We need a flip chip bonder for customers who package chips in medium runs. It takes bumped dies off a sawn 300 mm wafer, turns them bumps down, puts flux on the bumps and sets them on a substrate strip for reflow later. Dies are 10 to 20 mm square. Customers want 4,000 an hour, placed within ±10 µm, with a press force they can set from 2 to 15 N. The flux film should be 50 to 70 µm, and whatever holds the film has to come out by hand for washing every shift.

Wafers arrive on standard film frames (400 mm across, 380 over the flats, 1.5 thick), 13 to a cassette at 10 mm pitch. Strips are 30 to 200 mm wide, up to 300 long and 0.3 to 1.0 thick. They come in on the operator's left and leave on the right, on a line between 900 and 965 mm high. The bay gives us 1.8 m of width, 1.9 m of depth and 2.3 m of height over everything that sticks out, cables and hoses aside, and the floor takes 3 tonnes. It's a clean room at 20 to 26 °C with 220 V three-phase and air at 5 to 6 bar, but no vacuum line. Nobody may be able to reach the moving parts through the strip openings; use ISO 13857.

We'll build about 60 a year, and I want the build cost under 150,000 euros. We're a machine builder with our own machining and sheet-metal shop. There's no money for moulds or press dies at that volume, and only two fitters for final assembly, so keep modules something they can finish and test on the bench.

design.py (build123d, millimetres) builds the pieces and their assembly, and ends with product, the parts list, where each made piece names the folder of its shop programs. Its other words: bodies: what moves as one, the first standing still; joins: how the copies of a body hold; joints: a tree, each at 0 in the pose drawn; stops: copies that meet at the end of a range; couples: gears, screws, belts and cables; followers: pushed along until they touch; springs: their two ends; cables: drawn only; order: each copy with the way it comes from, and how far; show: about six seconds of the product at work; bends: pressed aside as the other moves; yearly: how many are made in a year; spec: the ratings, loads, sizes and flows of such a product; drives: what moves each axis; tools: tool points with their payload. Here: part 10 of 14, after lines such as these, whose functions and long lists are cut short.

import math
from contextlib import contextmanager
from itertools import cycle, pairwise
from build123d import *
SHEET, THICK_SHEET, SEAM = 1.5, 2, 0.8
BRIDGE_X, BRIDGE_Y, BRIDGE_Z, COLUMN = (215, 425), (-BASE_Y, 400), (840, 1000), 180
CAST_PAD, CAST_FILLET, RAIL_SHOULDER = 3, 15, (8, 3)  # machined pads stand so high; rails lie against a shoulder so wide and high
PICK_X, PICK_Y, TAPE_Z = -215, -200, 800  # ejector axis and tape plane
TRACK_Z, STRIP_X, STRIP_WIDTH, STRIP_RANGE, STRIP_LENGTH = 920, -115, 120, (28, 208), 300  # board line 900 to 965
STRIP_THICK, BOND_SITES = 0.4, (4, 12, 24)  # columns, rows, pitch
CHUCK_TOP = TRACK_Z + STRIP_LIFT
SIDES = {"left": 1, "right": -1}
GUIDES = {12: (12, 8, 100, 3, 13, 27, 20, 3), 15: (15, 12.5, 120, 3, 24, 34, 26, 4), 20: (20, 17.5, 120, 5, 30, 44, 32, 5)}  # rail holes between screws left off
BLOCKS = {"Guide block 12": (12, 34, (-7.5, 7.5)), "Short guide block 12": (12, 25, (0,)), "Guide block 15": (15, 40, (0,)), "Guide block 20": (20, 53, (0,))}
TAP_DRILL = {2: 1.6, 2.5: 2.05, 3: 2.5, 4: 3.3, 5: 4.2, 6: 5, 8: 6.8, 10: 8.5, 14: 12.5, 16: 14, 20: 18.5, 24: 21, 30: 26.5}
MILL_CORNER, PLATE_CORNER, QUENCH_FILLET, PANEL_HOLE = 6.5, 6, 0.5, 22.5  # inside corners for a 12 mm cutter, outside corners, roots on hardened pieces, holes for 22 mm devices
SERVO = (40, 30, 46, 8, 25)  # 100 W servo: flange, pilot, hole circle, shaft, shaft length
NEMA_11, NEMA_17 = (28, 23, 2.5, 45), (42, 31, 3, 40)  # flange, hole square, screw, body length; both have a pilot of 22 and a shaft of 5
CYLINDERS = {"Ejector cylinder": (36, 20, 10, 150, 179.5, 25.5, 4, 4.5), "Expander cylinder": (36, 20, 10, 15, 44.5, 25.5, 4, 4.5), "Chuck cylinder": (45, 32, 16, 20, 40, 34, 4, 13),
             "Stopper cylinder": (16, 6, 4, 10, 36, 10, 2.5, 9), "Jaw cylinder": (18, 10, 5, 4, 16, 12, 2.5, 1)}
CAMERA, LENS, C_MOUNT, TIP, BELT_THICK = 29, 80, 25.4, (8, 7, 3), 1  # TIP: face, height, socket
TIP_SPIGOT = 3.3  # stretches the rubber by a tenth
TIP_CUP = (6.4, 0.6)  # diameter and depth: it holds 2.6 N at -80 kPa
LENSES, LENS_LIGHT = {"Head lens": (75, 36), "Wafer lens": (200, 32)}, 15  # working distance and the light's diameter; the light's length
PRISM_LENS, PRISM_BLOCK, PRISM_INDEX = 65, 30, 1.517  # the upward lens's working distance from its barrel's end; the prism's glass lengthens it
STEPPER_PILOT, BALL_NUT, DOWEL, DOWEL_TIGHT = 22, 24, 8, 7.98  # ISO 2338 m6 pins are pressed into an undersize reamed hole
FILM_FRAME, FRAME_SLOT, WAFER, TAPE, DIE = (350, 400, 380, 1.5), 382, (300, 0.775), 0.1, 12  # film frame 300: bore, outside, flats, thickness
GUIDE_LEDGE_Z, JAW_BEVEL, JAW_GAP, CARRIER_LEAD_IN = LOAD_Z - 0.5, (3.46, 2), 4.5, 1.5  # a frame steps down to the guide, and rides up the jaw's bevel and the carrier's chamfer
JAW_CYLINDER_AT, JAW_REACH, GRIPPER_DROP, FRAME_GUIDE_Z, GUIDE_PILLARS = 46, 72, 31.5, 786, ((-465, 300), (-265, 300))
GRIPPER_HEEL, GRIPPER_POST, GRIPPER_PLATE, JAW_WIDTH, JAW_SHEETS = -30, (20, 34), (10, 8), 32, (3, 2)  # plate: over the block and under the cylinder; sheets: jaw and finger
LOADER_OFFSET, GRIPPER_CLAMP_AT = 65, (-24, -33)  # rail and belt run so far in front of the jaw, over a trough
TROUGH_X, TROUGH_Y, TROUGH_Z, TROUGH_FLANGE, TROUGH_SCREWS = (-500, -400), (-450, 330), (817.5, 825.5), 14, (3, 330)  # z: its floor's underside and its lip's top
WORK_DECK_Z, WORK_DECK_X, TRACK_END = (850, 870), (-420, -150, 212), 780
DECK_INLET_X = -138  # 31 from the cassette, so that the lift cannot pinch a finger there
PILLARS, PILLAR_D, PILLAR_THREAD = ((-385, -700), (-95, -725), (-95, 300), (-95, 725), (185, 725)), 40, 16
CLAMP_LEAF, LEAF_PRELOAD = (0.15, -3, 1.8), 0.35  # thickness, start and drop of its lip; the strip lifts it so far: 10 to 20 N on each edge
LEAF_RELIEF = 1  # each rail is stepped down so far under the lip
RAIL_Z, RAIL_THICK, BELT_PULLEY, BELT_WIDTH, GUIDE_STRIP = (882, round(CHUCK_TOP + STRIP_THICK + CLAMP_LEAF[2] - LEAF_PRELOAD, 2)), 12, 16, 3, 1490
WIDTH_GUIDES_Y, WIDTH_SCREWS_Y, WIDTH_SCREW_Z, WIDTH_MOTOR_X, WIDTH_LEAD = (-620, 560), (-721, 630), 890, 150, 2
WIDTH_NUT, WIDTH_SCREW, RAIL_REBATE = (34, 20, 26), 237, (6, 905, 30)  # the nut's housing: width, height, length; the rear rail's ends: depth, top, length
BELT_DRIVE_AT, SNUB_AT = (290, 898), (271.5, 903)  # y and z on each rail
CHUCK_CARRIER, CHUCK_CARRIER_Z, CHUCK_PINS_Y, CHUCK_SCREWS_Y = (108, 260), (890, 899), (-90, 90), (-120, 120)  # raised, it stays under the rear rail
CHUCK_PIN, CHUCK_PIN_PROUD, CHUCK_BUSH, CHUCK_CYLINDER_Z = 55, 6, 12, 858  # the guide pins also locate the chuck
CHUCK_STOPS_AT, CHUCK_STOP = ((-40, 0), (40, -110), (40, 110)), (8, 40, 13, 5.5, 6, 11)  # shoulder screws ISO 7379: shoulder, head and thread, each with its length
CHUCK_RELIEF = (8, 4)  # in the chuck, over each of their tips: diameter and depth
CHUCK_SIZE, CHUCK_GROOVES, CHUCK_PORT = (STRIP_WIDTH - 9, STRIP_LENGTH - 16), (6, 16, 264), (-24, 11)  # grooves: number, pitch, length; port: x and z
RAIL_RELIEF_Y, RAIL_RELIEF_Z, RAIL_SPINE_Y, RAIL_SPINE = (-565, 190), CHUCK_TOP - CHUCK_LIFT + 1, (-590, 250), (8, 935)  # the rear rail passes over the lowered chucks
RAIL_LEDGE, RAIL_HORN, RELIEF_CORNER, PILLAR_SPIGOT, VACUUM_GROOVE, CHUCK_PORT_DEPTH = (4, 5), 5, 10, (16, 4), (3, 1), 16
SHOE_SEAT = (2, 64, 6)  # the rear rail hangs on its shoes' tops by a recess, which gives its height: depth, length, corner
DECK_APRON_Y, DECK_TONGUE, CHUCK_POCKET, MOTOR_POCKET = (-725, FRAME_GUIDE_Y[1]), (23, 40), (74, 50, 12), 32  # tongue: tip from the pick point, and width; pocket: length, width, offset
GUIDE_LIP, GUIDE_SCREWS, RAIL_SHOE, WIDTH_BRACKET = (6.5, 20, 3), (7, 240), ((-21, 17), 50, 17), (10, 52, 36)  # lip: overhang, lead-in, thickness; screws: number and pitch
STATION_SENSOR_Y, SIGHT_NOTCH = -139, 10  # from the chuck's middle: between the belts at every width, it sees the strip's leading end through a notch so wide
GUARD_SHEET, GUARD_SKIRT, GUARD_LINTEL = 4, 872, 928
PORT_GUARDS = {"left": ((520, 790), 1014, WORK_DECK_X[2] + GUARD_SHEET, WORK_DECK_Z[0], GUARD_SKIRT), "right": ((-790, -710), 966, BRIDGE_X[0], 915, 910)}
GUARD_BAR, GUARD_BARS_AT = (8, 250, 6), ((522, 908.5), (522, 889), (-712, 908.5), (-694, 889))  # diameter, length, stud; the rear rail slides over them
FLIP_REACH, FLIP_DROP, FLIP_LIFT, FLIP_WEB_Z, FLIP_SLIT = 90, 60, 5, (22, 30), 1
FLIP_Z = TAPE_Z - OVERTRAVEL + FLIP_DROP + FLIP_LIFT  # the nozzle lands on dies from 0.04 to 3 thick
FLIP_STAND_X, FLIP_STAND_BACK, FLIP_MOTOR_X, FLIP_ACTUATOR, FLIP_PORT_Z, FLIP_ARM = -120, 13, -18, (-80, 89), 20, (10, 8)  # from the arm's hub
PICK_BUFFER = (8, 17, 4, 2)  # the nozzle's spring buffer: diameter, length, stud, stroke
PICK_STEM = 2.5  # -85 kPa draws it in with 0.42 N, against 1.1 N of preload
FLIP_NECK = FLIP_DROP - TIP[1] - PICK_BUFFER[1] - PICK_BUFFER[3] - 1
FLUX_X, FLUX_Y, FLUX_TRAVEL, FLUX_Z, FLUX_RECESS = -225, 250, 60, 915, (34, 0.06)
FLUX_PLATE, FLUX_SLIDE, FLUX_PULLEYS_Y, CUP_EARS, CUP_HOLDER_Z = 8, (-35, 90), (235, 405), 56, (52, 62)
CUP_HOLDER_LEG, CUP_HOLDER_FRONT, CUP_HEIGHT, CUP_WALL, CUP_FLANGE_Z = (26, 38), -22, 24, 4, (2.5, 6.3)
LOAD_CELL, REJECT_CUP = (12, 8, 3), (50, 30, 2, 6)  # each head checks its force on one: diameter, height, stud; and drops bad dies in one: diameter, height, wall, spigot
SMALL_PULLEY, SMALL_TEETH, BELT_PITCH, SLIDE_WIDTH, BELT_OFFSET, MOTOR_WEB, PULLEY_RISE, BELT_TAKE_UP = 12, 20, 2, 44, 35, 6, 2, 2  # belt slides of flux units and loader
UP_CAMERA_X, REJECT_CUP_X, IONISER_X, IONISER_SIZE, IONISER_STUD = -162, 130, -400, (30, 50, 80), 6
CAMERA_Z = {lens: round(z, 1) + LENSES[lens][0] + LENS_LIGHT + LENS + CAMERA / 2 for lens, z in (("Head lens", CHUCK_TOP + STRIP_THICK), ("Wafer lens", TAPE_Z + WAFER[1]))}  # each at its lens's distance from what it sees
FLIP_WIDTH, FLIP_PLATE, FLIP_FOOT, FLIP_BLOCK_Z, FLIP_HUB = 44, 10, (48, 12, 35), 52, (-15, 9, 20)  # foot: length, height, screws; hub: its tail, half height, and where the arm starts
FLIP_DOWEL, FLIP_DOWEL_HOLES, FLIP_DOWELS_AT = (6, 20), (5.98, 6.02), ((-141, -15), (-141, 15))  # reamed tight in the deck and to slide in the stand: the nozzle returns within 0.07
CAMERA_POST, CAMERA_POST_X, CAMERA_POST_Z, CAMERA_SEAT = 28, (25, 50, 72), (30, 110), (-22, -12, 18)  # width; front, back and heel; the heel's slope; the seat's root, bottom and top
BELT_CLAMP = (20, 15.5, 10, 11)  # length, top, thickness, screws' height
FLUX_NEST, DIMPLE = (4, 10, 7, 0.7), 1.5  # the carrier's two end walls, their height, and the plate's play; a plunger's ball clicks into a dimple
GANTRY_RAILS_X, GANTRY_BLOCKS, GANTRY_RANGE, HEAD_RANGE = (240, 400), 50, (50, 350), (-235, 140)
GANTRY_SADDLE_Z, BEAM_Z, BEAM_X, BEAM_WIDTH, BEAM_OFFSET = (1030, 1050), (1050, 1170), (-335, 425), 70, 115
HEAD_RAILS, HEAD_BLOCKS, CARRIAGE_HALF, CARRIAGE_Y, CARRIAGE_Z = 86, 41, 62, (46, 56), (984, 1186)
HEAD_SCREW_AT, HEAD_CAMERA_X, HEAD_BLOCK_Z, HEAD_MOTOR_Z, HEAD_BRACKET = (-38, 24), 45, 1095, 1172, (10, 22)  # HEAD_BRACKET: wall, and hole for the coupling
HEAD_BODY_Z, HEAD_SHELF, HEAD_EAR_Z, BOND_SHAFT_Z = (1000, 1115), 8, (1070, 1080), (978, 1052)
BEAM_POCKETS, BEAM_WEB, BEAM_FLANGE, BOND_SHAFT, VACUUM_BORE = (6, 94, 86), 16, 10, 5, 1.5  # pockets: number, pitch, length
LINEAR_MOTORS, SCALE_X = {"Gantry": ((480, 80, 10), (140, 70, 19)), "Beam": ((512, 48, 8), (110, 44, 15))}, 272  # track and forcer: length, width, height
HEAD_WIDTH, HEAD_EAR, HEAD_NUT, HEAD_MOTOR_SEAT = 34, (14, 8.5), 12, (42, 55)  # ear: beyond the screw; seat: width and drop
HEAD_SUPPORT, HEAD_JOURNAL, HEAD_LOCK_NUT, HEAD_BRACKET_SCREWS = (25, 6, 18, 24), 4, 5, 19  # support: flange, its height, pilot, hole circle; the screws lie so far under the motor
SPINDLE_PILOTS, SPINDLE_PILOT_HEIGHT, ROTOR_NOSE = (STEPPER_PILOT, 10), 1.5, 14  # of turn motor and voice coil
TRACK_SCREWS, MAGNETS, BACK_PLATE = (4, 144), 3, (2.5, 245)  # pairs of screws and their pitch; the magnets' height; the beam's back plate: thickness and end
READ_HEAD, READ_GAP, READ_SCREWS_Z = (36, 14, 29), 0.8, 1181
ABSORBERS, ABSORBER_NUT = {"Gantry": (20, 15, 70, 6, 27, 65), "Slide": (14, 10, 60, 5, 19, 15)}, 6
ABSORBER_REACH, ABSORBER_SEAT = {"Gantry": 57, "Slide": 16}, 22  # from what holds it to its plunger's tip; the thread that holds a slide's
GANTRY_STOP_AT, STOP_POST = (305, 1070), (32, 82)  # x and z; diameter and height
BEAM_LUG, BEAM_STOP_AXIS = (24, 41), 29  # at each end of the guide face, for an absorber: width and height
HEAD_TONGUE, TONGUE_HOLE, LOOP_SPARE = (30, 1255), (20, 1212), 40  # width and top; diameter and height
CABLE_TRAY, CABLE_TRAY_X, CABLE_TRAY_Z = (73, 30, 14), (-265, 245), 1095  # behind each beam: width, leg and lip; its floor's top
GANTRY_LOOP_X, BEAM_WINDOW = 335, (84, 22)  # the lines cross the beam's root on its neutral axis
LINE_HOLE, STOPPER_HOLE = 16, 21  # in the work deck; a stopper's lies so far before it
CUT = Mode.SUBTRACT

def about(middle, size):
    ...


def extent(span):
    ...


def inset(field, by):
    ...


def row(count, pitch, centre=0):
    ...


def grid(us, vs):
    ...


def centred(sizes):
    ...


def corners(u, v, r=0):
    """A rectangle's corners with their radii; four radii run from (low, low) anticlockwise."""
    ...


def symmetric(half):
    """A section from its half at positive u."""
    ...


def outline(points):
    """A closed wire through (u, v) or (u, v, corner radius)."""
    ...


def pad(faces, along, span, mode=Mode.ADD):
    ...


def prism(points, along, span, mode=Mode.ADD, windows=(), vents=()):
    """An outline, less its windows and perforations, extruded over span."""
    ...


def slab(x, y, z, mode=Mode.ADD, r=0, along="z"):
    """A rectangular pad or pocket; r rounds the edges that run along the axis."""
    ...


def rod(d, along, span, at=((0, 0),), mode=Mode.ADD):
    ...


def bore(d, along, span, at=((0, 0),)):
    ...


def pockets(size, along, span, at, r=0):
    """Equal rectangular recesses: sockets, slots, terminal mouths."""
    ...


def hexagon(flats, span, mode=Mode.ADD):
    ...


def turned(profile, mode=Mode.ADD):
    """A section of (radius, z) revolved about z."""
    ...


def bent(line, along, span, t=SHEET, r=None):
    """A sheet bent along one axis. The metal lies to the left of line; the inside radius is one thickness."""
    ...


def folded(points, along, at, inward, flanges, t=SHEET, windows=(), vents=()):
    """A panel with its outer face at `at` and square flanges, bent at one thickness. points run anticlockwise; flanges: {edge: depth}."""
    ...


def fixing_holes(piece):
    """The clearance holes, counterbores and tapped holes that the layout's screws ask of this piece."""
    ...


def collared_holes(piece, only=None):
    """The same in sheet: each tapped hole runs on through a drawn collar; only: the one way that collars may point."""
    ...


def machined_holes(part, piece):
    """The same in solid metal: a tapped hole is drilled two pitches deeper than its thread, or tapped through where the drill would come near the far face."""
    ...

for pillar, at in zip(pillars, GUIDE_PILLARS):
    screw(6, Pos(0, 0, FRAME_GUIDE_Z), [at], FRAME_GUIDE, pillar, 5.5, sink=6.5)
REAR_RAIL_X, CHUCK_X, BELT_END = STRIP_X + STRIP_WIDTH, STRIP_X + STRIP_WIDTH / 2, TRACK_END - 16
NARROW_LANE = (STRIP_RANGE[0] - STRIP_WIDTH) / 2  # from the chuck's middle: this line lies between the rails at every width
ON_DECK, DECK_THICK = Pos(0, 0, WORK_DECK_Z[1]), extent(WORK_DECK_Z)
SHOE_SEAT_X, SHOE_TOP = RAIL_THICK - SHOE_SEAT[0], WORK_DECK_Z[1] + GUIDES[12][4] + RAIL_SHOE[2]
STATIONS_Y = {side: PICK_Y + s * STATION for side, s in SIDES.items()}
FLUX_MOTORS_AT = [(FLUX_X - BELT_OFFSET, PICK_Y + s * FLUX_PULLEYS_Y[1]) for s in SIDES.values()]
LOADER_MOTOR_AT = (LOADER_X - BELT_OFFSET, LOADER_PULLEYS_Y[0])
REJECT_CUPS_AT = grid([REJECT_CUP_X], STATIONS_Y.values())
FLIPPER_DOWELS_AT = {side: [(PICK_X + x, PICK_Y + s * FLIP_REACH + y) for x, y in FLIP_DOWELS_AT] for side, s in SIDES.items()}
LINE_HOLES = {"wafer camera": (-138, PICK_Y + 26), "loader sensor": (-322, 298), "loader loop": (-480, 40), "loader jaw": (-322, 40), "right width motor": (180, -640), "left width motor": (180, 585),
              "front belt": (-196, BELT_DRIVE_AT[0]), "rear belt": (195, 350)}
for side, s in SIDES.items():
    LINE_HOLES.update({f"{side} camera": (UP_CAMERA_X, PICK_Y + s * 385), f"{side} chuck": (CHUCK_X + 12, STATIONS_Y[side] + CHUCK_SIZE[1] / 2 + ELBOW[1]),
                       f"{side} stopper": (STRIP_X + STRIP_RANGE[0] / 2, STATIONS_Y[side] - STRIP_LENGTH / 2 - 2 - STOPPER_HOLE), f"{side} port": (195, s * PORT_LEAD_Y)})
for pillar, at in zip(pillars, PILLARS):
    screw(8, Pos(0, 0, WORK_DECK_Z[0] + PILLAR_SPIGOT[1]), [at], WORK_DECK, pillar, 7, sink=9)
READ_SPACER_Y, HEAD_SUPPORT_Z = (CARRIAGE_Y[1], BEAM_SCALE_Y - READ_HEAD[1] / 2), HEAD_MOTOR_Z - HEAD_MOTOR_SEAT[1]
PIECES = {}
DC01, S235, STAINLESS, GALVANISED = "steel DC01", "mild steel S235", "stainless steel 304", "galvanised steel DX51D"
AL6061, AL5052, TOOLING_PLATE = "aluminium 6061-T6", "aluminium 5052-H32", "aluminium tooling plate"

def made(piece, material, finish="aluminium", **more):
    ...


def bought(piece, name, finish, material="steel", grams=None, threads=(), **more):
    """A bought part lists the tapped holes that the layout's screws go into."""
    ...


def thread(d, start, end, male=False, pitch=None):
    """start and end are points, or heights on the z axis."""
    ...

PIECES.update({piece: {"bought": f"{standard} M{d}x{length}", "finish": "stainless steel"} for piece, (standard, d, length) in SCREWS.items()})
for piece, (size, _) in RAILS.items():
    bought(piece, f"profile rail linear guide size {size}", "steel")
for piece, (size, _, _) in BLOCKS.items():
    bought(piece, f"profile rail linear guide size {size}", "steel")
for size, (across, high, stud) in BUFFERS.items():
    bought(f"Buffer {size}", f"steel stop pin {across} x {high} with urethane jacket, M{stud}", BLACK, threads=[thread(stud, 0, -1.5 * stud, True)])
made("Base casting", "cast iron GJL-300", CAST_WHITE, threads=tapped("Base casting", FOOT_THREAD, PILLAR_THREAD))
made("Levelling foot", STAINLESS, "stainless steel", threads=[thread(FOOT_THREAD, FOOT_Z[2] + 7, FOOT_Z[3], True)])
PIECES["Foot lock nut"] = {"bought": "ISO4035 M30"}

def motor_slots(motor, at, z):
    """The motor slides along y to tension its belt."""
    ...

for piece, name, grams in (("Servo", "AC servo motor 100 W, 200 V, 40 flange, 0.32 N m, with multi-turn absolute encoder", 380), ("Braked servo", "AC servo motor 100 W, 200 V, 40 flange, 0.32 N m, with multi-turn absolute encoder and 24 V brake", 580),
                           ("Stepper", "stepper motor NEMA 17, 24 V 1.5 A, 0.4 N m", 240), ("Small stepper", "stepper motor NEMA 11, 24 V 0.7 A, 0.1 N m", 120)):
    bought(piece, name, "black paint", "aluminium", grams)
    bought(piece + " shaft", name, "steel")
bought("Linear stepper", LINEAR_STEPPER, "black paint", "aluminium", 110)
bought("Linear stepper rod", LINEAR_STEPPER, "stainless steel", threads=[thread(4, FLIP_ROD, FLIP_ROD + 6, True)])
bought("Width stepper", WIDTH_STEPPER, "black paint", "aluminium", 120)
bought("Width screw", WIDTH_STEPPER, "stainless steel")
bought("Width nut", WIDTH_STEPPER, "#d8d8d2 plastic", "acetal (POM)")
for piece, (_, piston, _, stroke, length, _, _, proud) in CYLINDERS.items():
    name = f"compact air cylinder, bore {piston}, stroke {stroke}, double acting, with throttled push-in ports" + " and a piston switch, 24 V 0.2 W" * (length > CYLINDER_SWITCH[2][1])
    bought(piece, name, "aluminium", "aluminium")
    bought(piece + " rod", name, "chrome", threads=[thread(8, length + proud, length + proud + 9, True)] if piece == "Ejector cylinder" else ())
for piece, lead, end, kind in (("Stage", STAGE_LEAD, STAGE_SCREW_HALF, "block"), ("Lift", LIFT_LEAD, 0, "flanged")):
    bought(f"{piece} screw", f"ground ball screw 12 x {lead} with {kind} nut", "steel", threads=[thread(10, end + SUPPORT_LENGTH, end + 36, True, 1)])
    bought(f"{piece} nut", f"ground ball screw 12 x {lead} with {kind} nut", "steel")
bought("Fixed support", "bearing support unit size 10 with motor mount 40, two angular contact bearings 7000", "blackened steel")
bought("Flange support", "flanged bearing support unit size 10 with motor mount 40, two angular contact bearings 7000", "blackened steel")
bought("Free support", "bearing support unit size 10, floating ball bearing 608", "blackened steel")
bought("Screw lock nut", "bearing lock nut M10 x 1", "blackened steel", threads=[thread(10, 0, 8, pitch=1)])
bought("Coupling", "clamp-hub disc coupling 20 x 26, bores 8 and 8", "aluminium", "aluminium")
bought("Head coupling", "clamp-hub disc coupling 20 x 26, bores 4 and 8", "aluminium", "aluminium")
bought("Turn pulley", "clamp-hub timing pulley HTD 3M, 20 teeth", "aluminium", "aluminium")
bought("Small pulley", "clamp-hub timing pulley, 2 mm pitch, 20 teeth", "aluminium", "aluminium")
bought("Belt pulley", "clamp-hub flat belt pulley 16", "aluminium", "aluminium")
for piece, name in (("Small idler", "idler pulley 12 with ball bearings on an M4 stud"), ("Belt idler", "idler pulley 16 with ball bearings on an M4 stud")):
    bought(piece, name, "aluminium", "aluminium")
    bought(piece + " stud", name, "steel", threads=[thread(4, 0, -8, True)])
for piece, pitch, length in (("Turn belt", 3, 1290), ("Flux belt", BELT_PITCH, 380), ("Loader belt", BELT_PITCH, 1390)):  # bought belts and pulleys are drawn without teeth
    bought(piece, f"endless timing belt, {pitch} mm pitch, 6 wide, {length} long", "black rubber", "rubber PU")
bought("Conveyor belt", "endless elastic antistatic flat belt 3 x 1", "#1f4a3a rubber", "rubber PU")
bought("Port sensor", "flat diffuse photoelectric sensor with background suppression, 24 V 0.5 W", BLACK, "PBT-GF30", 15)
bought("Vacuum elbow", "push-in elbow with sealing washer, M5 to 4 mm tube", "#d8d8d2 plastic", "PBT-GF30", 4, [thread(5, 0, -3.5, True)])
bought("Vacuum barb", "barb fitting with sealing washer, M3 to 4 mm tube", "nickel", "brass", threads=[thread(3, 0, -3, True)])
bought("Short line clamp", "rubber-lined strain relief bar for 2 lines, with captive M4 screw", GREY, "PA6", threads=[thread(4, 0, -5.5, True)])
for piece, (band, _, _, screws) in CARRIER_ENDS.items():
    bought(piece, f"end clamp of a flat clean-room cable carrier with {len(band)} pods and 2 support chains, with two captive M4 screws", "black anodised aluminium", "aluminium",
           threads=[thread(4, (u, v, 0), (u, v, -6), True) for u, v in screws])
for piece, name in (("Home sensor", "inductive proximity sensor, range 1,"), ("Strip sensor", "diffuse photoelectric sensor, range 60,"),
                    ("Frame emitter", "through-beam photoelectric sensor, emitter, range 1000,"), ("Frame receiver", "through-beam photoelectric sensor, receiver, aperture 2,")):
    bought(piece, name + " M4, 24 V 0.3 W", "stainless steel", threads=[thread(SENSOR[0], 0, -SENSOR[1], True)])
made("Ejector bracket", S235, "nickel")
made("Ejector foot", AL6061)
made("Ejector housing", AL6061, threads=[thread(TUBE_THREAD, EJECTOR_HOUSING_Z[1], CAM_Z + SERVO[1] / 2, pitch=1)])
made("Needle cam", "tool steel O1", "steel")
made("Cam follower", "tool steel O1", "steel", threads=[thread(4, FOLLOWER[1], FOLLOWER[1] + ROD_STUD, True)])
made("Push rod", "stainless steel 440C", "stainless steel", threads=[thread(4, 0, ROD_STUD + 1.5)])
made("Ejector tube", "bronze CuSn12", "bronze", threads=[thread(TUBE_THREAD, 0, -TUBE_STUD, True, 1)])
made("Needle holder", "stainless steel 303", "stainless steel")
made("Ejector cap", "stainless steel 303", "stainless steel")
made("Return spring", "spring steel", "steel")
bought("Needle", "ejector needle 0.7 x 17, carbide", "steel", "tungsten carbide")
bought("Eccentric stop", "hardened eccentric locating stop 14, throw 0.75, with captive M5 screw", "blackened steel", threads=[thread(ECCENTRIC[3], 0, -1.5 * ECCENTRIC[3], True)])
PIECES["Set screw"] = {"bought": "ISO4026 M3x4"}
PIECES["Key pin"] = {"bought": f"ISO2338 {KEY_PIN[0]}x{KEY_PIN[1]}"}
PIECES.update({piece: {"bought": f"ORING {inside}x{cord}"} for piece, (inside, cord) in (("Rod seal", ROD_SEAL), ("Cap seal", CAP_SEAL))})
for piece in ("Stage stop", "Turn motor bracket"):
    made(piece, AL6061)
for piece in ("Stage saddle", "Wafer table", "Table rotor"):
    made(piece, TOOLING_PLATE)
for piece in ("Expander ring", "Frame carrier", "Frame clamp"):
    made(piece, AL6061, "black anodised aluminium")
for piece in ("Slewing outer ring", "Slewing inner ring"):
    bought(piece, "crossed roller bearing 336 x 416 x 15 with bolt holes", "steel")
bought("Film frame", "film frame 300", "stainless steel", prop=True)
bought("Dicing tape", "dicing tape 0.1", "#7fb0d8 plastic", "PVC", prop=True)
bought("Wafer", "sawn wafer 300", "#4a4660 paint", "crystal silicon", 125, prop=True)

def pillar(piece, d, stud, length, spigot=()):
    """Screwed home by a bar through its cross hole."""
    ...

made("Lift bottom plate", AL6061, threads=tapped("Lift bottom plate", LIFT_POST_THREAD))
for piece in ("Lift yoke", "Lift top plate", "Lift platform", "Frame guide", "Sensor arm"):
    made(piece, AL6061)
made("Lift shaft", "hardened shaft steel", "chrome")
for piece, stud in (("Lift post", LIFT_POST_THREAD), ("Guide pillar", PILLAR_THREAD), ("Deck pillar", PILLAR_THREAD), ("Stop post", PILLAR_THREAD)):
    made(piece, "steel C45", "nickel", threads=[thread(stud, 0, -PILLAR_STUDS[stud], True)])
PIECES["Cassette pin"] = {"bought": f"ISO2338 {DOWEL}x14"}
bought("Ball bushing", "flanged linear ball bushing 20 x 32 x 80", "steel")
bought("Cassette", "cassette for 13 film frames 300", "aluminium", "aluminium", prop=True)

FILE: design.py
# ---- Work deck and conveyor
def make_work_deck():
    front, waist, rear = WORK_DECK_X
    low, top = WORK_DECK_Z
    reach, tongue, half, (right, left) = 2 * FLIP_REACH + 25, PICK_X + DECK_TONGUE[0], DECK_TONGUE[1] / 2, DECK_APRON_Y
    window = [(PICK_X + FLIP_STAND_X, -reach), (waist, -reach), (waist, -half), (tongue, -half), (tongue, half), (waist, half), (waist, reach), (PICK_X + FLIP_STAND_X, reach)]
    with BuildPart() as part:
        prism([(waist, -TRACK_END, 5), (rear, -TRACK_END, 5), (rear, TRACK_END, 5), (DECK_INLET_X, TRACK_END, 5), (DECK_INLET_X, left, 12), (TROUGH_X[0], left, 5), (TROUGH_X[0], TROUGH_Y[0], 5),
               (front, TROUGH_Y[0], 12), (front, right, 10), (waist, right, 12)], "z", WORK_DECK_Z,
              windows=[[(x, PICK_Y + y, 10) for x, y in window]])
        for y in STATIONS_Y.values():
            slab(about(CHUCK_X + CHUCK_POCKET[2], CHUCK_POCKET[0]), about(y, CHUCK_POCKET[1]), (low, CHUCK_CYLINDER_Z), CUT, r=6)  # the chuck's cylinder and its upper port
            bore(CYLINDERS["Chuck cylinder"][2] + 2, "z", WORK_DECK_Z, [(CHUCK_X, y)])
            bore(CHUCK_BUSH, "z", WORK_DECK_Z, [(CHUCK_X + NARROW_LANE, y + pin) for pin in CHUCK_PINS_Y])
            bore(CHUCK_STOP[0] + 1, "z", WORK_DECK_Z, [(CHUCK_X + u, y + v) for u, v in CHUCK_STOPS_AT])
        for (x, y), z in (*((at, (low, top - MOTOR_WEB)) for at in FLUX_MOTORS_AT), (LOADER_MOTOR_AT, (low + MOTOR_WEB, top))):
            slab(about(x, MOTOR_POCKET), about(y, MOTOR_POCKET), z, CUT, r=5)
            motor_slots(NEMA_11, (x, y), WORK_DECK_Z)
        bore(LINE_HOLE, "z", WORK_DECK_Z, [*LINE_HOLES.values(), *REJECT_CUPS_AT])
        for places in FLIPPER_DOWELS_AT.values():
            bore(FLIP_DOWEL_HOLES[0], "z", WORK_DECK_Z, places)
        for places, play in ((PILLARS[::4], 0), (PILLARS[1:4], 1)):  # the two pillars furthest apart locate the deck
            bore(PILLAR_SPIGOT[0] + play, "z", (low, low + PILLAR_SPIGOT[1] + 0.5), places)
        machined_holes(part, "Work deck")
    return part.part


def leaf_relief(inward):
    """The step along a rail's top edge, in which the clamp leaf's lip springs: its spans in x, y and z."""
    return (inward * CLAMP_LEAF[1], 0), about(0, GUIDE_STRIP + 2), (RAIL_Z[1] - LEAF_RELIEF, RAIL_Z[1])


def track_rail(inward, bottom):
    """Its strip face is x = 0; the belt runs on the ledge."""
    x, ledge, top = (-inward * RAIL_THICK, 0), TRACK_Z - BELT_THICK, RAIL_Z[1] + RAIL_HORN
    slab(x, (-TRACK_END, TRACK_END), (bottom, top))
    slab(x, about(0, GUIDE_STRIP + 2), (RAIL_Z[1], top), CUT)
    slab(*leaf_relief(inward), CUT)
    slab((0, inward * RAIL_LEDGE[0]), about(0, GUIDE_STRIP), (ledge - RAIL_LEDGE[1], ledge))
    bore(STEPPER_PILOT, "x", (x[0], x[0] + inward * 2.5), [BELT_DRIVE_AT])
    bore(8, "x", x, [BELT_DRIVE_AT])


def make_front_track_rail():
    with BuildPart() as part:
        track_rail(1, WORK_DECK_Z[1])
        machined_holes(part, "Front track rail")
    return part.part


def rail_rebate(beyond=10):
    """The section of the sloped step under the rear rail's ends, run out past the rail."""
    depth, top, _ = RAIL_REBATE
    return [(-beyond, RAIL_Z[0] - beyond), (depth, RAIL_Z[0] - beyond), (depth, top - depth, MILL_CORNER), (-beyond, top + beyond)]


def make_rear_track_rail():
    with BuildPart() as part:
        track_rail(-1, RAIL_Z[0])
        for s in (-1, 1):
            prism(rail_rebate(), "y", (s * TRACK_END, s * (TRACK_END - RAIL_REBATE[2])), CUT)
        slab((RAIL_THICK, RAIL_THICK + RAIL_SPINE[0]), RAIL_SPINE_Y, (RAIL_RELIEF_Z, RAIL_SPINE[1]))
        slab((0, RAIL_THICK), RAIL_RELIEF_Y, (RAIL_Z[0], RAIL_RELIEF_Z), CUT, r=(0, 0, RELIEF_CORNER, RELIEF_CORNER), along="x")
        bore(10, "x", (0, RAIL_THICK), grid(WIDTH_SCREWS_Y, [WIDTH_SCREW_Z]))
        for y in WIDTH_GUIDES_Y:
            slab((SHOE_SEAT_X, RAIL_THICK), about(y, SHOE_SEAT[1]), (RAIL_Z[0], SHOE_TOP), CUT, r=(0, 0, SHOE_SEAT[2], SHOE_SEAT[2]), along="x")
        bore(GUARD_BAR[0] + 1, "x", (0, RAIL_THICK), GUARD_BARS_AT)
        machined_holes(part, "Rear track rail")
    return part.part


def make_guide_strip():
    half, (lip, run, t) = GUIDE_STRIP / 2, GUIDE_LIP
    with BuildPart() as part:
        prism([(-RAIL_THICK, -half), (0, -half), (lip, run - half), (lip, half - run), (0, half), (-RAIL_THICK, half)], "z", (0, t))
        fixing_holes("Guide strip")
    return part.part


def make_clamp_leaf():
    """Drawn free, under the guide strip. Its lip takes strips from 0.2 to 1.2 thick, and slopes out at both ends."""
    (t, start, drop), (lip, run, _), half = CLAMP_LEAF, GUIDE_LIP, GUIDE_STRIP / 2
    with BuildPart() as part:
        bent([(-RAIL_THICK, 0), (start, 0), (lip, -drop)], "y", (-half, half), t, 5 * t)
        for s in (-1, 1):
            prism([(1, s * half), (lip + 1, s * half), (lip + 1, s * (half - run))], "z", (-2 * drop, drop), CUT)
        fixing_holes("Clamp leaf")
    return part.part

def make_port_guard(side):
    """A clear tunnel behind a strip port."""
    (y, roof, rear, rear_edge, end_edge), t = PORT_GUARDS[side], GUARD_SHEET
    front, end = STRIP_X - RAIL_THICK - t, min(y, key=abs)
    with BuildPart() as part:
        folded(corners((front, rear), y), "z", roof, -1, {1 - SIDES[side]: roof - end_edge, 1: roof - rear_edge, 3: roof - GUARD_SKIRT}, t)
        slab((front + t, STRIP_X + GUARD_BAR[1] + 2), about(end, 2 * t), (end_edge, GUARD_LINTEL), CUT)
        fixing_holes(f"{side.title()} port guard")
    return part.part


def make_guard_bar():
    d, length, stud = GUARD_BAR
    with BuildPart() as part:
        turned([(0, -1.5 * stud), (stud / 2, -1.5 * stud), (stud / 2, 0), (d / 2, 0), (d / 2, length - 1), (d / 2 - 1, length), (0, length)])
        hexagon(4, (length - 4, length), CUT)
    return part.part


def make_rail_shoe():
    with BuildPart() as part:
        slab(RAIL_SHOE[0], about(0, RAIL_SHOE[1]), (0, RAIL_SHOE[2]))
        machined_holes(part, "Rail shoe")
    return part.part


def make_width_nut():
    with BuildPart() as part:
        slab(*centred(WIDTH_NUT[:2]), (0, WIDTH_NUT[2]), r=1)
        rod(18, "z", (0, WIDTH_NUT[2] + 6))  # preload collar
        rod(9.96, "z", (-11, 0))
        bore(6.06, "z", (-11, WIDTH_NUT[2] + 6))
        fixing_holes("Width nut")
    return part.part


def make_width_motor_bracket():
    with BuildPart() as part:
        slab(*centred(WIDTH_BRACKET[:2]), (0, WIDTH_BRACKET[2]))
        bore(STEPPER_PILOT, "x", about(0, WIDTH_BRACKET[0]), [(0, WIDTH_SCREW_Z - WORK_DECK_Z[1])])
        machined_holes(part, "Width motor bracket")
    return part.part


def make_chuck_carrier():
    z = (0, extent(CHUCK_CARRIER_Z))
    with BuildPart() as part:
        slab(about(0, CHUCK_CARRIER[0]), about(0, CHUCK_CARRIER[1]), z, r=10)
        bore(DOWEL_TIGHT, "z", z, grid([NARROW_LANE], CHUCK_PINS_Y))
        machined_holes(part, "Chuck carrier")
    return part.part


def make_chuck_stop():
    d, length, head, high, stud, end = CHUCK_STOP
    with BuildPart() as part:
        turned([(0, -end), (stud / 2, -end), (stud / 2, 0), (d / 2, 0), (d / 2, length), (head / 2, length), (head / 2, length + high), (0, length + high)])
        hexagon(4, (length + high - 3.3, length + high), CUT)
    return part.part


def make_bond_chuck():
    """A change part, here for strips 120 wide. Wider ones are pocketed from below to 6 kg, so that the cylinder keeps all three stops seated."""
    (width, length), (count, pitch, run), top = CHUCK_SIZE, CHUCK_GROOVES, CHUCK_TOP - CHUCK_CARRIER_Z[1]
    with BuildPart() as part:
        slab(about(0, width), about(0, length), (0, top), r=3)
        slab(about(NARROW_LANE, SIGHT_NOTCH), (-length, STATION_SENSOR_Y + SIGHT_NOTCH / 2), (0, top), CUT, r=SIGHT_NOTCH / 2)
        with BuildSketch(Plane.XY.offset(top)):
            with GridLocations(pitch, 0, count, 1):
                SlotCenterToCenter(run, VACUUM_GROOVE[0], rotation=90)
            Rectangle((count - 1) * pitch, VACUUM_GROOVE[0])
        extrude(amount=-VACUUM_GROOVE[1], mode=CUT)
        bore(TAP_DRILL[5], "y", (length / 2 - CHUCK_PORT_DEPTH, length / 2), [CHUCK_PORT])
        bore(2.5, "z", (CHUCK_PORT[1], top), [(CHUCK_PORT[0], run / 2 - 2)])
        bore(DOWEL + 0.05, "z", (0, CHUCK_PIN_PROUD + 3), grid([NARROW_LANE], CHUCK_PINS_Y))
        bore(CHUCK_RELIEF[0], "z", (0, CHUCK_RELIEF[1]), CHUCK_STOPS_AT)
        machined_holes(part, "Bond chuck")
    return part.part


def make_substrate_strip():
    columns, rows, pitch = BOND_SITES
    with BuildPart() as part:
        slab(about(0, STRIP_WIDTH - 0.4), about(0, STRIP_LENGTH), (0, STRIP_THICK), r=2)
        with Locations([(x, y, STRIP_THICK + WAFER[1] / 2) for x, y in grid(row(columns, pitch), row(rows, pitch)[:rows // 2])]):
            Box(DIE - 0.6, DIE - 0.6, WAFER[1])
    return part.part


made("Work deck", S235, "nickel")  # grows with the iron base
for piece in ("Front track rail", "Rear track rail", "Rail shoe", "Width motor bracket", "Chuck carrier"):
    made(piece, AL6061)
made("Guide strip", STAINLESS, "stainless steel")
made("Clamp leaf", "stainless spring steel 301", "stainless steel", flexible=True)
for side in SIDES:
    made(f"{side.title()} port guard", "PC ESD", "clear")
bought("Guard bar", f"round steel post {GUARD_BAR[0]} x {GUARD_BAR[1]} with M{GUARD_BAR[2]} stud", "blackened steel", threads=[thread(GUARD_BAR[2], 0, -1.5 * GUARD_BAR[2], True)])
made("Bond chuck", "steel C45", "nickel")
bought("Guide bush", f"dry-running PTFE-lined bronze bush {DOWEL} x {CHUCK_BUSH} x {DECK_THICK}", "bronze", "sintered bronze")
bought("Chuck stop", "ground shoulder screw ISO 7379, 8 x 40, M6", "stainless steel", threads=[thread(CHUCK_STOP[4], 0, -CHUCK_STOP[5], True)])
bought("Substrate strip", "substrate strip 120 x 300", "#1e6a3c plastic", "FR4", prop=True)
PIECES["Guide pin"] = {"bought": f"ISO2338 {DOWEL}x{CHUCK_PIN}"}


# ---- Flux units
def make_flux_carrier():
    """A plunger in the far wall holds the plate against the near one."""
    (near, far, high, play), floor = FLUX_NEST, FLUX_Z - FLUX_PLATE - WORK_DECK_Z[1] - GUIDES[12][4]
    with BuildPart() as part:
        slab((FLUX_SLIDE[0] - near, FLUX_SLIDE[1] + play + far), about(0, SLIDE_WIDTH), (0, floor + high))
        slab((FLUX_SLIDE[0], FLUX_SLIDE[1] + play), about(0, SLIDE_WIDTH), (floor, floor + high), CUT)
        machined_holes(part, "Flux carrier")
    return part.part


def make_flux_plate():
    size, depth = FLUX_RECESS
    with BuildPart() as part:
        slab(FLUX_SLIDE, about(0, SLIDE_WIDTH + 2), (0, FLUX_PLATE), r=2)
        slab(about(0, size), about(0, size), (FLUX_PLATE - depth, FLUX_PLATE), CUT, r=3)
        bore(DIMPLE, "x", (FLUX_SLIDE[1] - DIMPLE, FLUX_SLIDE[1]), [(0, FLUX_NEST[2] / 2)])
    return part.part


def make_flux_cup():
    """Bottomless: its lapped rim wipes the film level. The plungers press on its flange."""
    outside = [about(0, SLIDE_WIDTH)] * 2
    with BuildPart() as part:
        slab(*outside, (0, CUP_HEIGHT), r=6)
        slab(about(0, SLIDE_WIDTH + 4), about(0, CUP_EARS + 8), CUP_FLANGE_Z, r=8)
        fillet([edge for face in part.faces().filter_by(Axis.Z).sort_by(Axis.Z)[1:3] for edge in face.inner_wires()[0].edges()], QUENCH_FILLET)
        slab(*inset(outside, CUP_WALL), (0, CUP_HEIGHT), CUT, r=5)
        bore(DIMPLE, "z", CUP_FLANGE_Z, grid([0], about(0, CUP_EARS)))
    return part.part


def make_cup_holder():
    (low, top), (inner, outer) = CUP_HOLDER_Z, CUP_HOLDER_LEG
    with BuildPart() as part:
        prism([(inner, 0), (outer, 0), (outer, top), (CUP_HOLDER_FRONT, top), (CUP_HOLDER_FRONT, low), (inner, low)], "y", about(0, CUP_EARS + 12))
        slab((-SLIDE_WIDTH, SLIDE_WIDTH / 2 + 0.1), about(0, SLIDE_WIDTH + 0.2), CUP_HOLDER_Z, CUT, r=5)  # a fork, open to the front
        machined_holes(part, "Cup holder")
    return part.part


def make_load_cell():
    d, high, stud = LOAD_CELL
    with BuildPart() as part:
        turned([(0, 0), (d / 2, 0), (d / 2, high - 2, 0.5), (TIP[0] / 2, high - 2), (TIP[0] / 2, high), (0, high)])
        rod(stud, "z", (-1.5 * stud, 0))
    return part.part


def make_reject_cup():
    (d, high, wall, spigot), r = REJECT_CUP, LINE_HOLE / 2 - 0.1
    with BuildPart() as part:
        turned([(0, -spigot), (r - 1, -spigot), (r, 1 - spigot), (r, 0), (d / 2, 0), (d / 2, high), (d / 2 - wall, high), (d / 2 - wall, 2 * wall), (0, 2 * wall)])
    return part.part


def make_spring_plunger():
    with BuildPart() as part:
        turned([(0, -11), (0.4, -11), (1, -10.5), (2, -10.5), (2, -0.5), (0, -0.5)])  # screwed down until its ball is pushed 0.3 in
        hexagon(2, (-2.5, 0), CUT)
    return part.part


BELT_SLOT_Y, BELT_SLOT_Z, BELT_TOOTH = (-3.5, 3), BELT_OFFSET - SLIDE_WIDTH / 2 - SMALL_PULLEY / 2 - BELT_THICK, 1.2
BELT_GROOVES = grid(row(9, BELT_PITCH), [BELT_SLOT_Z + BELT_THICK + 0.15])


def make_belt_clamp():
    """The belt is pushed in edgewise, and its teeth lie in the grooves."""
    length, top, t, _ = BELT_CLAMP
    with BuildPart() as part:
        slab(about(0, length), (BELT_SLOT_Y[0], top), (0, t))
        slab(about(0, length), BELT_SLOT_Y, (BELT_SLOT_Z, BELT_SLOT_Z + BELT_THICK), CUT)
        bore(BELT_TOOTH, "y", BELT_SLOT_Y, BELT_GROOVES)
        machined_holes(part, "Belt clamp")
    return part.part


for piece in ("Flux carrier", "Cup holder", "Belt clamp", "Reject cup"):
    made(piece, AL6061)
for piece in ("Flux plate", "Flux cup"):
    made(piece, "stainless steel 440C", "stainless steel")
bought("Spring plunger", "ball spring plunger M4 x 10, 8 N", "stainless steel", threads=[thread(4, -0.5, -10.5, True)])
bought("Load cell", "button load cell 12 mm, 50 N, with amplifier, 24 V 0.5 W", "stainless steel", threads=[thread(LOAD_CELL[2], 0, -1.5 * LOAD_CELL[2], True)])


# ---- Flippers, loader and cameras
def make_flipper_stand():
    x, foot, (reach, top), (heel, sole, _) = FLIP_STAND_X, WORK_DECK_Z[1] - FLIP_Z, FLIP_ACTUATOR, FLIP_FOOT
    back, tip, under = x - FLIP_STAND_BACK, reach + NEMA_11[0] / 2 + 3, top - FLIP_PLATE
    with BuildPart() as part:
        prism([(x - heel, foot), (x, foot), (x, under), (tip, under), (tip, top), (back, top), (back, foot + sole), (x - heel, foot + sole)], "y", about(0, FLIP_WIDTH))
        bore(STEPPER_PILOT, "z", (under, top), [(reach, 0)])
        bore(FLIP_DOWEL_HOLES[1], "z", (foot, foot + sole), FLIP_DOWELS_AT)
        machined_holes(part, "Flipper stand")
    return part.part


def make_flipper_slide():
    back, x, (low, top) = FLIP_STAND_X + GUIDES[12][4], FLIP_MOTOR_X, FLIP_WEB_Z
    face, half, crest = x + extent(FLIP_WEB_Z), FLIP_WIDTH / 2, FLIP_BLOCK_Z + BLOCKS["Guide block 12"][1] / 2 - 1
    with BuildPart() as part:
        prism([(x, -half), (face, -half), (face, top), (back + FLIP_PLATE, top), (back + FLIP_PLATE, crest), (back, crest), (back, low), (x, low)], "y", (-half, half))
        bore(SERVO[1], "x", (x, face))
        machined_holes(part, "Flipper slide")
    return part.part


def make_flipper_arm():
    neck, across, half = FLIP_NECK, about(0, FLIP_ARM[0]), FLIP_ARM[1] / 2
    (near, far), (tail, hub, root) = about(FLIP_REACH, FLIP_ARM[1]), FLIP_HUB
    with BuildPart() as part:
        prism([(tail, -hub), (hub, -hub), (root, -half, 10), (far, -half, 3), (far, neck), (near, neck), (near, half, MILL_CORNER), (root, half, 10), (hub, hub), (tail, hub)], "x", across)
        bore(SERVO[3], "x", across)
        slab(across, (tail, 0), about(0, FLIP_SLIT), CUT)
        bore(TAP_DRILL[PICK_BUFFER[2]], "z", (FLIP_PORT_Z - 3, neck), [(0, FLIP_REACH)])
        machined_holes(part, "Flipper arm")
    return part.part


def make_pick_buffer():
    d, length, stud, stroke = PICK_BUFFER
    with BuildPart() as part:
        turned([(VACUUM_BORE / 2, -5), (stud / 2, -5), (stud / 2, 0), (d / 2, 0), (d / 2, length), (PICK_STEM / 2 + 0.015, length), (PICK_STEM / 2 + 0.015, 8), (2.75, 8), (2.75, 6 - stroke), (VACUUM_BORE / 2, 6 - stroke)])
        slab(about(0, d - 1), about(0, d), (-5, length), Mode.INTERSECT)  # spanner flats
    return part.part


def make_pick_nozzle():
    inside, stem, shoulder = VACUUM_BORE / 2, PICK_STEM / 2, FLIP_DROP - TIP[1] - FLIP_NECK
    with BuildPart() as part:
        turned([(inside, 6), (2.25, 6), (2.25, 8), (stem, 8), (stem, shoulder - 0.8), (2, shoulder - 0.8), (2, shoulder), (TIP_SPIGOT / 2, shoulder), (TIP_SPIGOT / 2, shoulder + 4), (inside, shoulder + 4)])
    return part.part


def make_rubber_tip():
    d, high, socket = TIP
    with BuildPart() as part:
        turned([(0.6, TIP_CUP[1]), (TIP_CUP[0] / 2, TIP_CUP[1]), (TIP_CUP[0] / 2, 0), (d / 2, 0), (d / 2, 2), (3, 4), (3, high), (socket / 2, high), (socket / 2, high - 4), (0.6, high - 4)])
    return part.part


def make_gripper_body():
    """It reaches from its guide block over the trough's lip."""
    half, far, block_end, nose = SLIDE_WIDTH / 2, -LOADER_OFFSET - SLIDE_WIDTH / 2, BLOCKS["Guide block 12"][1] / 2, JAW_CYLINDER_AT + 10
    with BuildPart() as part:
        prism([(GRIPPER_HEEL, far), (block_end, far), (block_end, -half, MILL_CORNER), (nose, -half), (nose, half), (GRIPPER_HEEL, half)], "z", (0, GRIPPER_PLATE[0]))
        slab((GRIPPER_POST[1], nose), (-half, half), GRIPPER_PLATE[::-1], CUT)
        slab(GRIPPER_POST, about(0, JAW_WIDTH), (GRIPPER_PLATE[0], GRIPPER_DROP))
        machined_holes(part, "Gripper body")
    return part.part


def make_gripper_jaw():
    with BuildPart() as part:
        slab((GRIPPER_POST[0], JAW_REACH), about(0, JAW_WIDTH), (0, JAW_SHEETS[0]), r=2)
        prism([(JAW_REACH - JAW_BEVEL[0], 0), (JAW_REACH, 0), (JAW_REACH, JAW_BEVEL[1])], "y", about(0, JAW_WIDTH), CUT)  # lead-in on the gripping face: the nose passes 1 under the lowest frame
        bore(8, "z", (0, JAW_SHEETS[0]), [(JAW_CYLINDER_AT, 0)])  # clears the finger's screw
        fixing_holes("Gripper jaw")
    return part.part


def make_gripper_finger():
    """Its heel runs along the gripper's post, so it cannot turn."""
    with BuildPart() as part:
        slab((GRIPPER_POST[1] + 0.2, JAW_REACH), about(0, JAW_WIDTH), (0, JAW_SHEETS[1]), r=2)
        fixing_holes("Gripper finger")
    return part.part


def make_loader_trough():
    """It keeps the loader's belt dust, grease and air tubes off the wafer."""
    (front, rear), (floor, lip), top = TROUGH_X, TROUGH_Z, WORK_DECK_Z[1] + SHEET
    with BuildPart() as part:
        bent([(front + TROUGH_FLANGE, top), (front - 2 * SHEET, top), (front - 2 * SHEET, floor), (rear, floor), (rear, lip)], "y", TROUGH_Y)
        fixing_holes("Loader trough")
    return part.part


def make_ioniser():
    depth, width, high = IONISER_SIZE
    with BuildPart() as part:
        rod(IONISER_STUD, "z", (-9, 0))
        hexagon(17, (0, 8))
        slab(about(0, depth), about(0, width), (8, high), r=4)
        pockets((width - 16, 4), "x", (depth / 2 - 5, depth / 2), grid([0], row(7, 7, high / 2 + 5)))  # outlet louvres
    return part.part


def make_camera_post():
    (front, back, heel), (root, low, top) = CAMERA_POST_X, (CAMERA_Z["Wafer lens"] - WORK_DECK_Z[1] + z for z in CAMERA_SEAT)
    with BuildPart() as part:
        prism([(front, 0), (heel, 0), (heel, CAMERA_POST_Z[0]), (back, CAMERA_POST_Z[1], 40), (back, top), (CAMERA / 2, top), (CAMERA / 2, low), (front, root, 10)], "y", about(0, CAMERA_POST))
        machined_holes(part, "Camera post")
    return part.part


def make_camera():
    with BuildPart() as part:
        slab(about(0, CAMERA), about(0, CAMERA), (0, CAMERA), r=2, along="x")
        bore(C_MOUNT, "x", (CAMERA / 2 - 5, CAMERA / 2), [(0, CAMERA / 2)])
        fixing_holes("Camera")
    return part.part


def make_lens(piece):
    r, front = LENSES[piece][1] / 2, LENS + LENS_LIGHT
    with BuildPart() as part:
        turned([(0, -4), (C_MOUNT / 2, -4), (C_MOUNT / 2, 0), (14, 0), (14, LENS), (r, LENS), (r, front), (r - 3, front), (10, LENS + 4), (0, LENS + 4)])
    return part.part


def make_prism_lens():
    with BuildPart() as part:
        turned([(0, -4), (C_MOUNT / 2, -4), (C_MOUNT / 2, 0), (14, 0), (14, LENS - PRISM_BLOCK / 2), (0, LENS - PRISM_BLOCK / 2)])
        slab(about(0, CAMERA), about(0, CAMERA), about(LENS, PRISM_BLOCK))
        rod(44, "x", (CAMERA / 2, CAMERA / 2 + 12), [(0, LENS)])
        bore(24, "x", (CAMERA / 2 + 2, CAMERA / 2 + 12), [(0, LENS)])
    return part.part


for piece in ("Flipper stand", "Flipper slide", "Gripper body", "Camera post"):
    made(piece, AL6061)
made("Flipper arm", "aluminium 7075-T6", "black anodised aluminium")
PIECES["Flipper dowel"] = {"bought": f"ISO2338 {FLIP_DOWEL[0]}x{FLIP_DOWEL[1]}"}
for piece in ("Gripper jaw", "Gripper finger", "Loader trough"):
    made(piece, STAINLESS, "stainless steel")
bought("Rubber tip", "conductive rubber pick-up tip 8, cupped", "black rubber", "rubber NBR")
bought("Camera", "machine vision camera 29 mm, C-mount, 12 V 3 W", "black paint", "aluminium", 60, threads=[thread(C_MOUNT, (CAMERA / 2, 0, CAMERA / 2), (CAMERA / 2 - 5, 0, CAMERA / 2), pitch=0.794)])
for piece, (distance, _) in LENSES.items():
    bought(piece, f"telecentric lens, working distance {distance}, with LED ring light, 12 V 3 W", "black paint", "aluminium", 130, threads=[thread(C_MOUNT, 0, -4, True, 0.794)])
SPRING_BUFFER = "non-rotating spring buffer for a vacuum nozzle, M4, stem 2.5, stroke 2, 1.1 to 1.5 N"
bought("Pick buffer", SPRING_BUFFER, "nickel", "brass", threads=[thread(PICK_BUFFER[2], 0, -5, True)])
bought("Pick nozzle", SPRING_BUFFER, "stainless steel")
bought("Ioniser", "compact ionising blower on a swivel foot M6, 24 V 4 W", "#d8d8d2 plastic", "ABS", 180, [thread(IONISER_STUD, 0, -9, True)])
bought("Prism lens", f"telecentric lens, working distance {PRISM_LENS} (33.4 free before its light), with right-angle prism and LED ring light, 12 V 3 W", "black paint", "aluminium", 170, threads=[thread(C_MOUNT, 0, -4, True, 0.794)])


# ---- Gantries and bond heads
def make_gantry_saddle():
    x, seat_z = about(0, extent(BRIDGE_X)), extent(GANTRY_SADDLE_Z)
    with BuildPart() as part:
        slab(x, about(0, 2 * GANTRY_BLOCKS + 44), (0, seat_z + RAIL_SHOULDER[1]), r=6)
        slab(x, about(0, BEAM_WIDTH + 0.04), (seat_z, seat_z + RAIL_SHOULDER[1]), CUT)  # keeps the beam square
        machined_holes(part, "Gantry saddle")
    return part.part


def make_gantry_beam():
    """Turned over, it serves the other side. Its guide face is -y."""
    half, face, (count, pitch, length) = extent(BEAM_Z) / 2, -BEAM_WIDTH / 2, BEAM_POCKETS
    edge = (HEAD_RAILS - GUIDES[15][0]) / 2
    with BuildPart() as part:
        slab(BEAM_X, (face, -face), (-half, half))
        for s in (-1, 1):  # rail shoulders
            slab((BEAM_X[0], BRIDGE_X[0]), (face - RAIL_SHOULDER[1], face), (s * (edge - RAIL_SHOULDER[0]), s * edge))
        for x in inset([HEAD_RANGE], -CARRIAGE_HALF - ABSORBER_REACH["Slide"] - ABSORBER_SEAT / 2)[0]:
            slab(about(x, ABSORBER_SEAT), (face - BEAM_LUG[1], face), about(0, BEAM_LUG[0]))
        for k in range(count):
            slab(about(BEAM_X[0] + BEAM_FLANGE + length / 2 + pitch * k, length), (face + BEAM_WEB, -face), about(0, 2 * (half - BEAM_FLANGE)), CUT, r=12, along="y")
        pockets(BEAM_WINDOW, "y", (face, -face), [(GANTRY_LOOP_X, 0)], 9)
        machined_holes(part, "Gantry beam")
    return part.part


def make_beam_back_plate():
    """It closes the beam to a box, and its steel balances that of rails and magnet track, so that warmth does not bow the beam."""
    (t, end), half, saddle = BACK_PLATE, extent(BEAM_Z) / 2, BRIDGE_X[0] - 2
    upper = [(BEAM_X[0], half, 3), (saddle - 10, half, 3), (saddle, half - 5, 3), (end, half - 5, 3)]
    with BuildPart() as part:
        prism(upper[::-1] + [(x, -z, r) for x, z, r in upper], "y", (BEAM_WIDTH / 2, BEAM_WIDTH / 2 + t))
    return part.part


def make_cable_tray():
    """The head's carrier rolls on it; it keeps the lines and their dust off the work."""
    (width, leg, lip), t = CABLE_TRAY, THICK_SHEET
    with BuildPart() as part:
        bent([(t, -leg), (t, -t), (width, -t), (width, lip - t)], "x", about(0, extent(CABLE_TRAY_X)), t)
        collared_holes("Cable tray")
    return part.part


made("Cable tray", AL5052)


def make_stop_post():
    return pillar("Stop post", STOP_POST[0], PILLAR_THREAD, STOP_POST[1])


def make_absorber(kind):
    d, stroke, length, cap, flats, _ = ABSORBERS[kind]
    nose, nut = -cap - stroke, -ABSORBER_REACH[kind] - {"Gantry": 0, "Slide": ABSORBER_SEAT + ABSORBER_NUT}[kind]
    with BuildPart() as part:
        rod(0.8 * d, "z", (-cap, 0))
        rod(0.3 * d, "z", (nose, -cap))
        turned([(0, nose - length), (d / 2, nose - length), (d / 2, nose - 1), (d / 2 - 1, nose), (0, nose)])
        hexagon(flats, (nut, nut + ABSORBER_NUT))
    return part.part


def make_magnet_track(kind):
    length, width, high = LINEAR_MOTORS[kind][0]
    with BuildPart() as part:
        slab(about(0, length), about(0, width), (0, high - MAGNETS))
        pad([Face(outline(corners(about(x + 8 - length / 2, 13), about(0, width - 20)))) for x in range(0, length, 16)], "z", (high - MAGNETS, high))
        fixing_holes(f"{kind} magnet track")
    return part.part


def make_forcer(kind):
    length, width, high = LINEAR_MOTORS[kind][1]
    with BuildPart() as part:
        slab(about(0, length), about(0, width), (0, high), r=3)
        fixing_holes(f"{kind} forcer")
    return part.part


def make_scale():
    with BuildPart() as part:
        slab((-210, 210), (-3, 3), (0, 0.2))
    return part.part


def make_read_head():
    length, width, high = READ_HEAD
    with BuildPart() as part:
        slab(about(0, length), about(0, width), (0, high))
        slab(about(0, length / 2), about(0, width / 2), (high - 0.5, high), CUT, r=1)  # its window
        fixing_holes("Read head")
    return part.part


def make_read_head_spacer():
    with BuildPart() as part:
        slab(about(0, READ_HEAD[0]), READ_SPACER_Y, about(READ_SCREWS_Z, READ_HEAD[1]), r=2, along="y")
        machined_holes(part, "Read head spacer")
    return part.part

def make_head_carriage():
    (low, top), (tongue, tip) = CARRIAGE_Z, HEAD_TONGUE
    half = [(CARRIAGE_HALF, low, 40), (CARRIAGE_HALF, top, 5), (tongue / 2, top, 10), (tongue / 2, tip, 3)]
    with BuildPart() as part:
        prism(symmetric(half), "y", CARRIAGE_Y)
        bore(TONGUE_HOLE[0], "y", CARRIAGE_Y, [(0, TONGUE_HOLE[1])])  # the head's lines pass
        machined_holes(part, "Head carriage")
    return part.part


def make_head_body():
    (low, top), back, half, ear = HEAD_BODY_Z, CARRIAGE_Y[0] - GUIDES[12][4], HEAD_WIDTH / 2, HEAD_SCREW_AT[0] - HEAD_EAR[0]
    with BuildPart() as part:
        prism([(-half, low), (half, low), (half, top), (-half, top), (-half, HEAD_EAR_Z[1], MILL_CORNER), (ear, HEAD_EAR_Z[1]), (ear, HEAD_EAR_Z[0]), (-half, HEAD_EAR_Z[0], MILL_CORNER)], "y", (back - HEAD_SHELF, back))
        for z in ((low, low + HEAD_SHELF), (top - HEAD_SHELF, top)):
            slab((-half, half), (-half, back), z)
        slab((ear, half), (HEAD_SCREW_AT[1] - HEAD_EAR[1], back), HEAD_EAR_Z)  # the nut's ear runs on as a rib
        bore(HEAD_NUT, "z", HEAD_EAR_Z, [HEAD_SCREW_AT])
        bore(SPINDLE_PILOTS[0], "z", (low, low + HEAD_SHELF))  # the two pilot seats lie in line
        bore(SPINDLE_PILOTS[1], "z", (top - HEAD_SHELF, top))
        slab(about(0, ROTOR_NOSE + 1), (-HEAD_WIDTH, 0), (low, low + HEAD_SHELF), CUT)  # the rotor's nose slides in from the front
        machined_holes(part, "Head body")
    return part.part


def make_head_motor_bracket():
    back, (wall, hole) = CARRIAGE_Y[0] - HEAD_SCREW_AT[1], HEAD_BRACKET
    x, drop = about(0, HEAD_MOTOR_SEAT[0]), HEAD_MOTOR_SEAT[1]
    with BuildPart() as part:
        for z in (HEAD_SUPPORT_Z, HEAD_MOTOR_Z - wall):
            slab(x, (x[0], back), (z, z + wall))
        slab(x, (back - wall, back), (HEAD_MOTOR_Z - drop, HEAD_MOTOR_Z))
        bore(SERVO[1], "z", (HEAD_MOTOR_Z - 3, HEAD_MOTOR_Z))
        bore(hole, "z", (HEAD_MOTOR_Z - wall, HEAD_MOTOR_Z))
        bore(HEAD_SUPPORT[2], "z", (HEAD_SUPPORT_Z, HEAD_SUPPORT_Z + wall))
        machined_holes(part, "Head motor bracket")
    return part.part


def make_camera_block():
    with BuildPart() as part:
        slab(about(0, CAMERA), (CAMERA / 2, CARRIAGE_Y[0]), (-CAMERA / 2, CAMERA))
        machined_holes(part, "Camera block")
    return part.part


HEAD_SCREW_THREAD = tuple(HEAD_SUPPORT_Z + HEAD_BRACKET[0] - HEAD_EAR_Z[1] + z for z in (-1, HEAD_LOCK_NUT + 1))
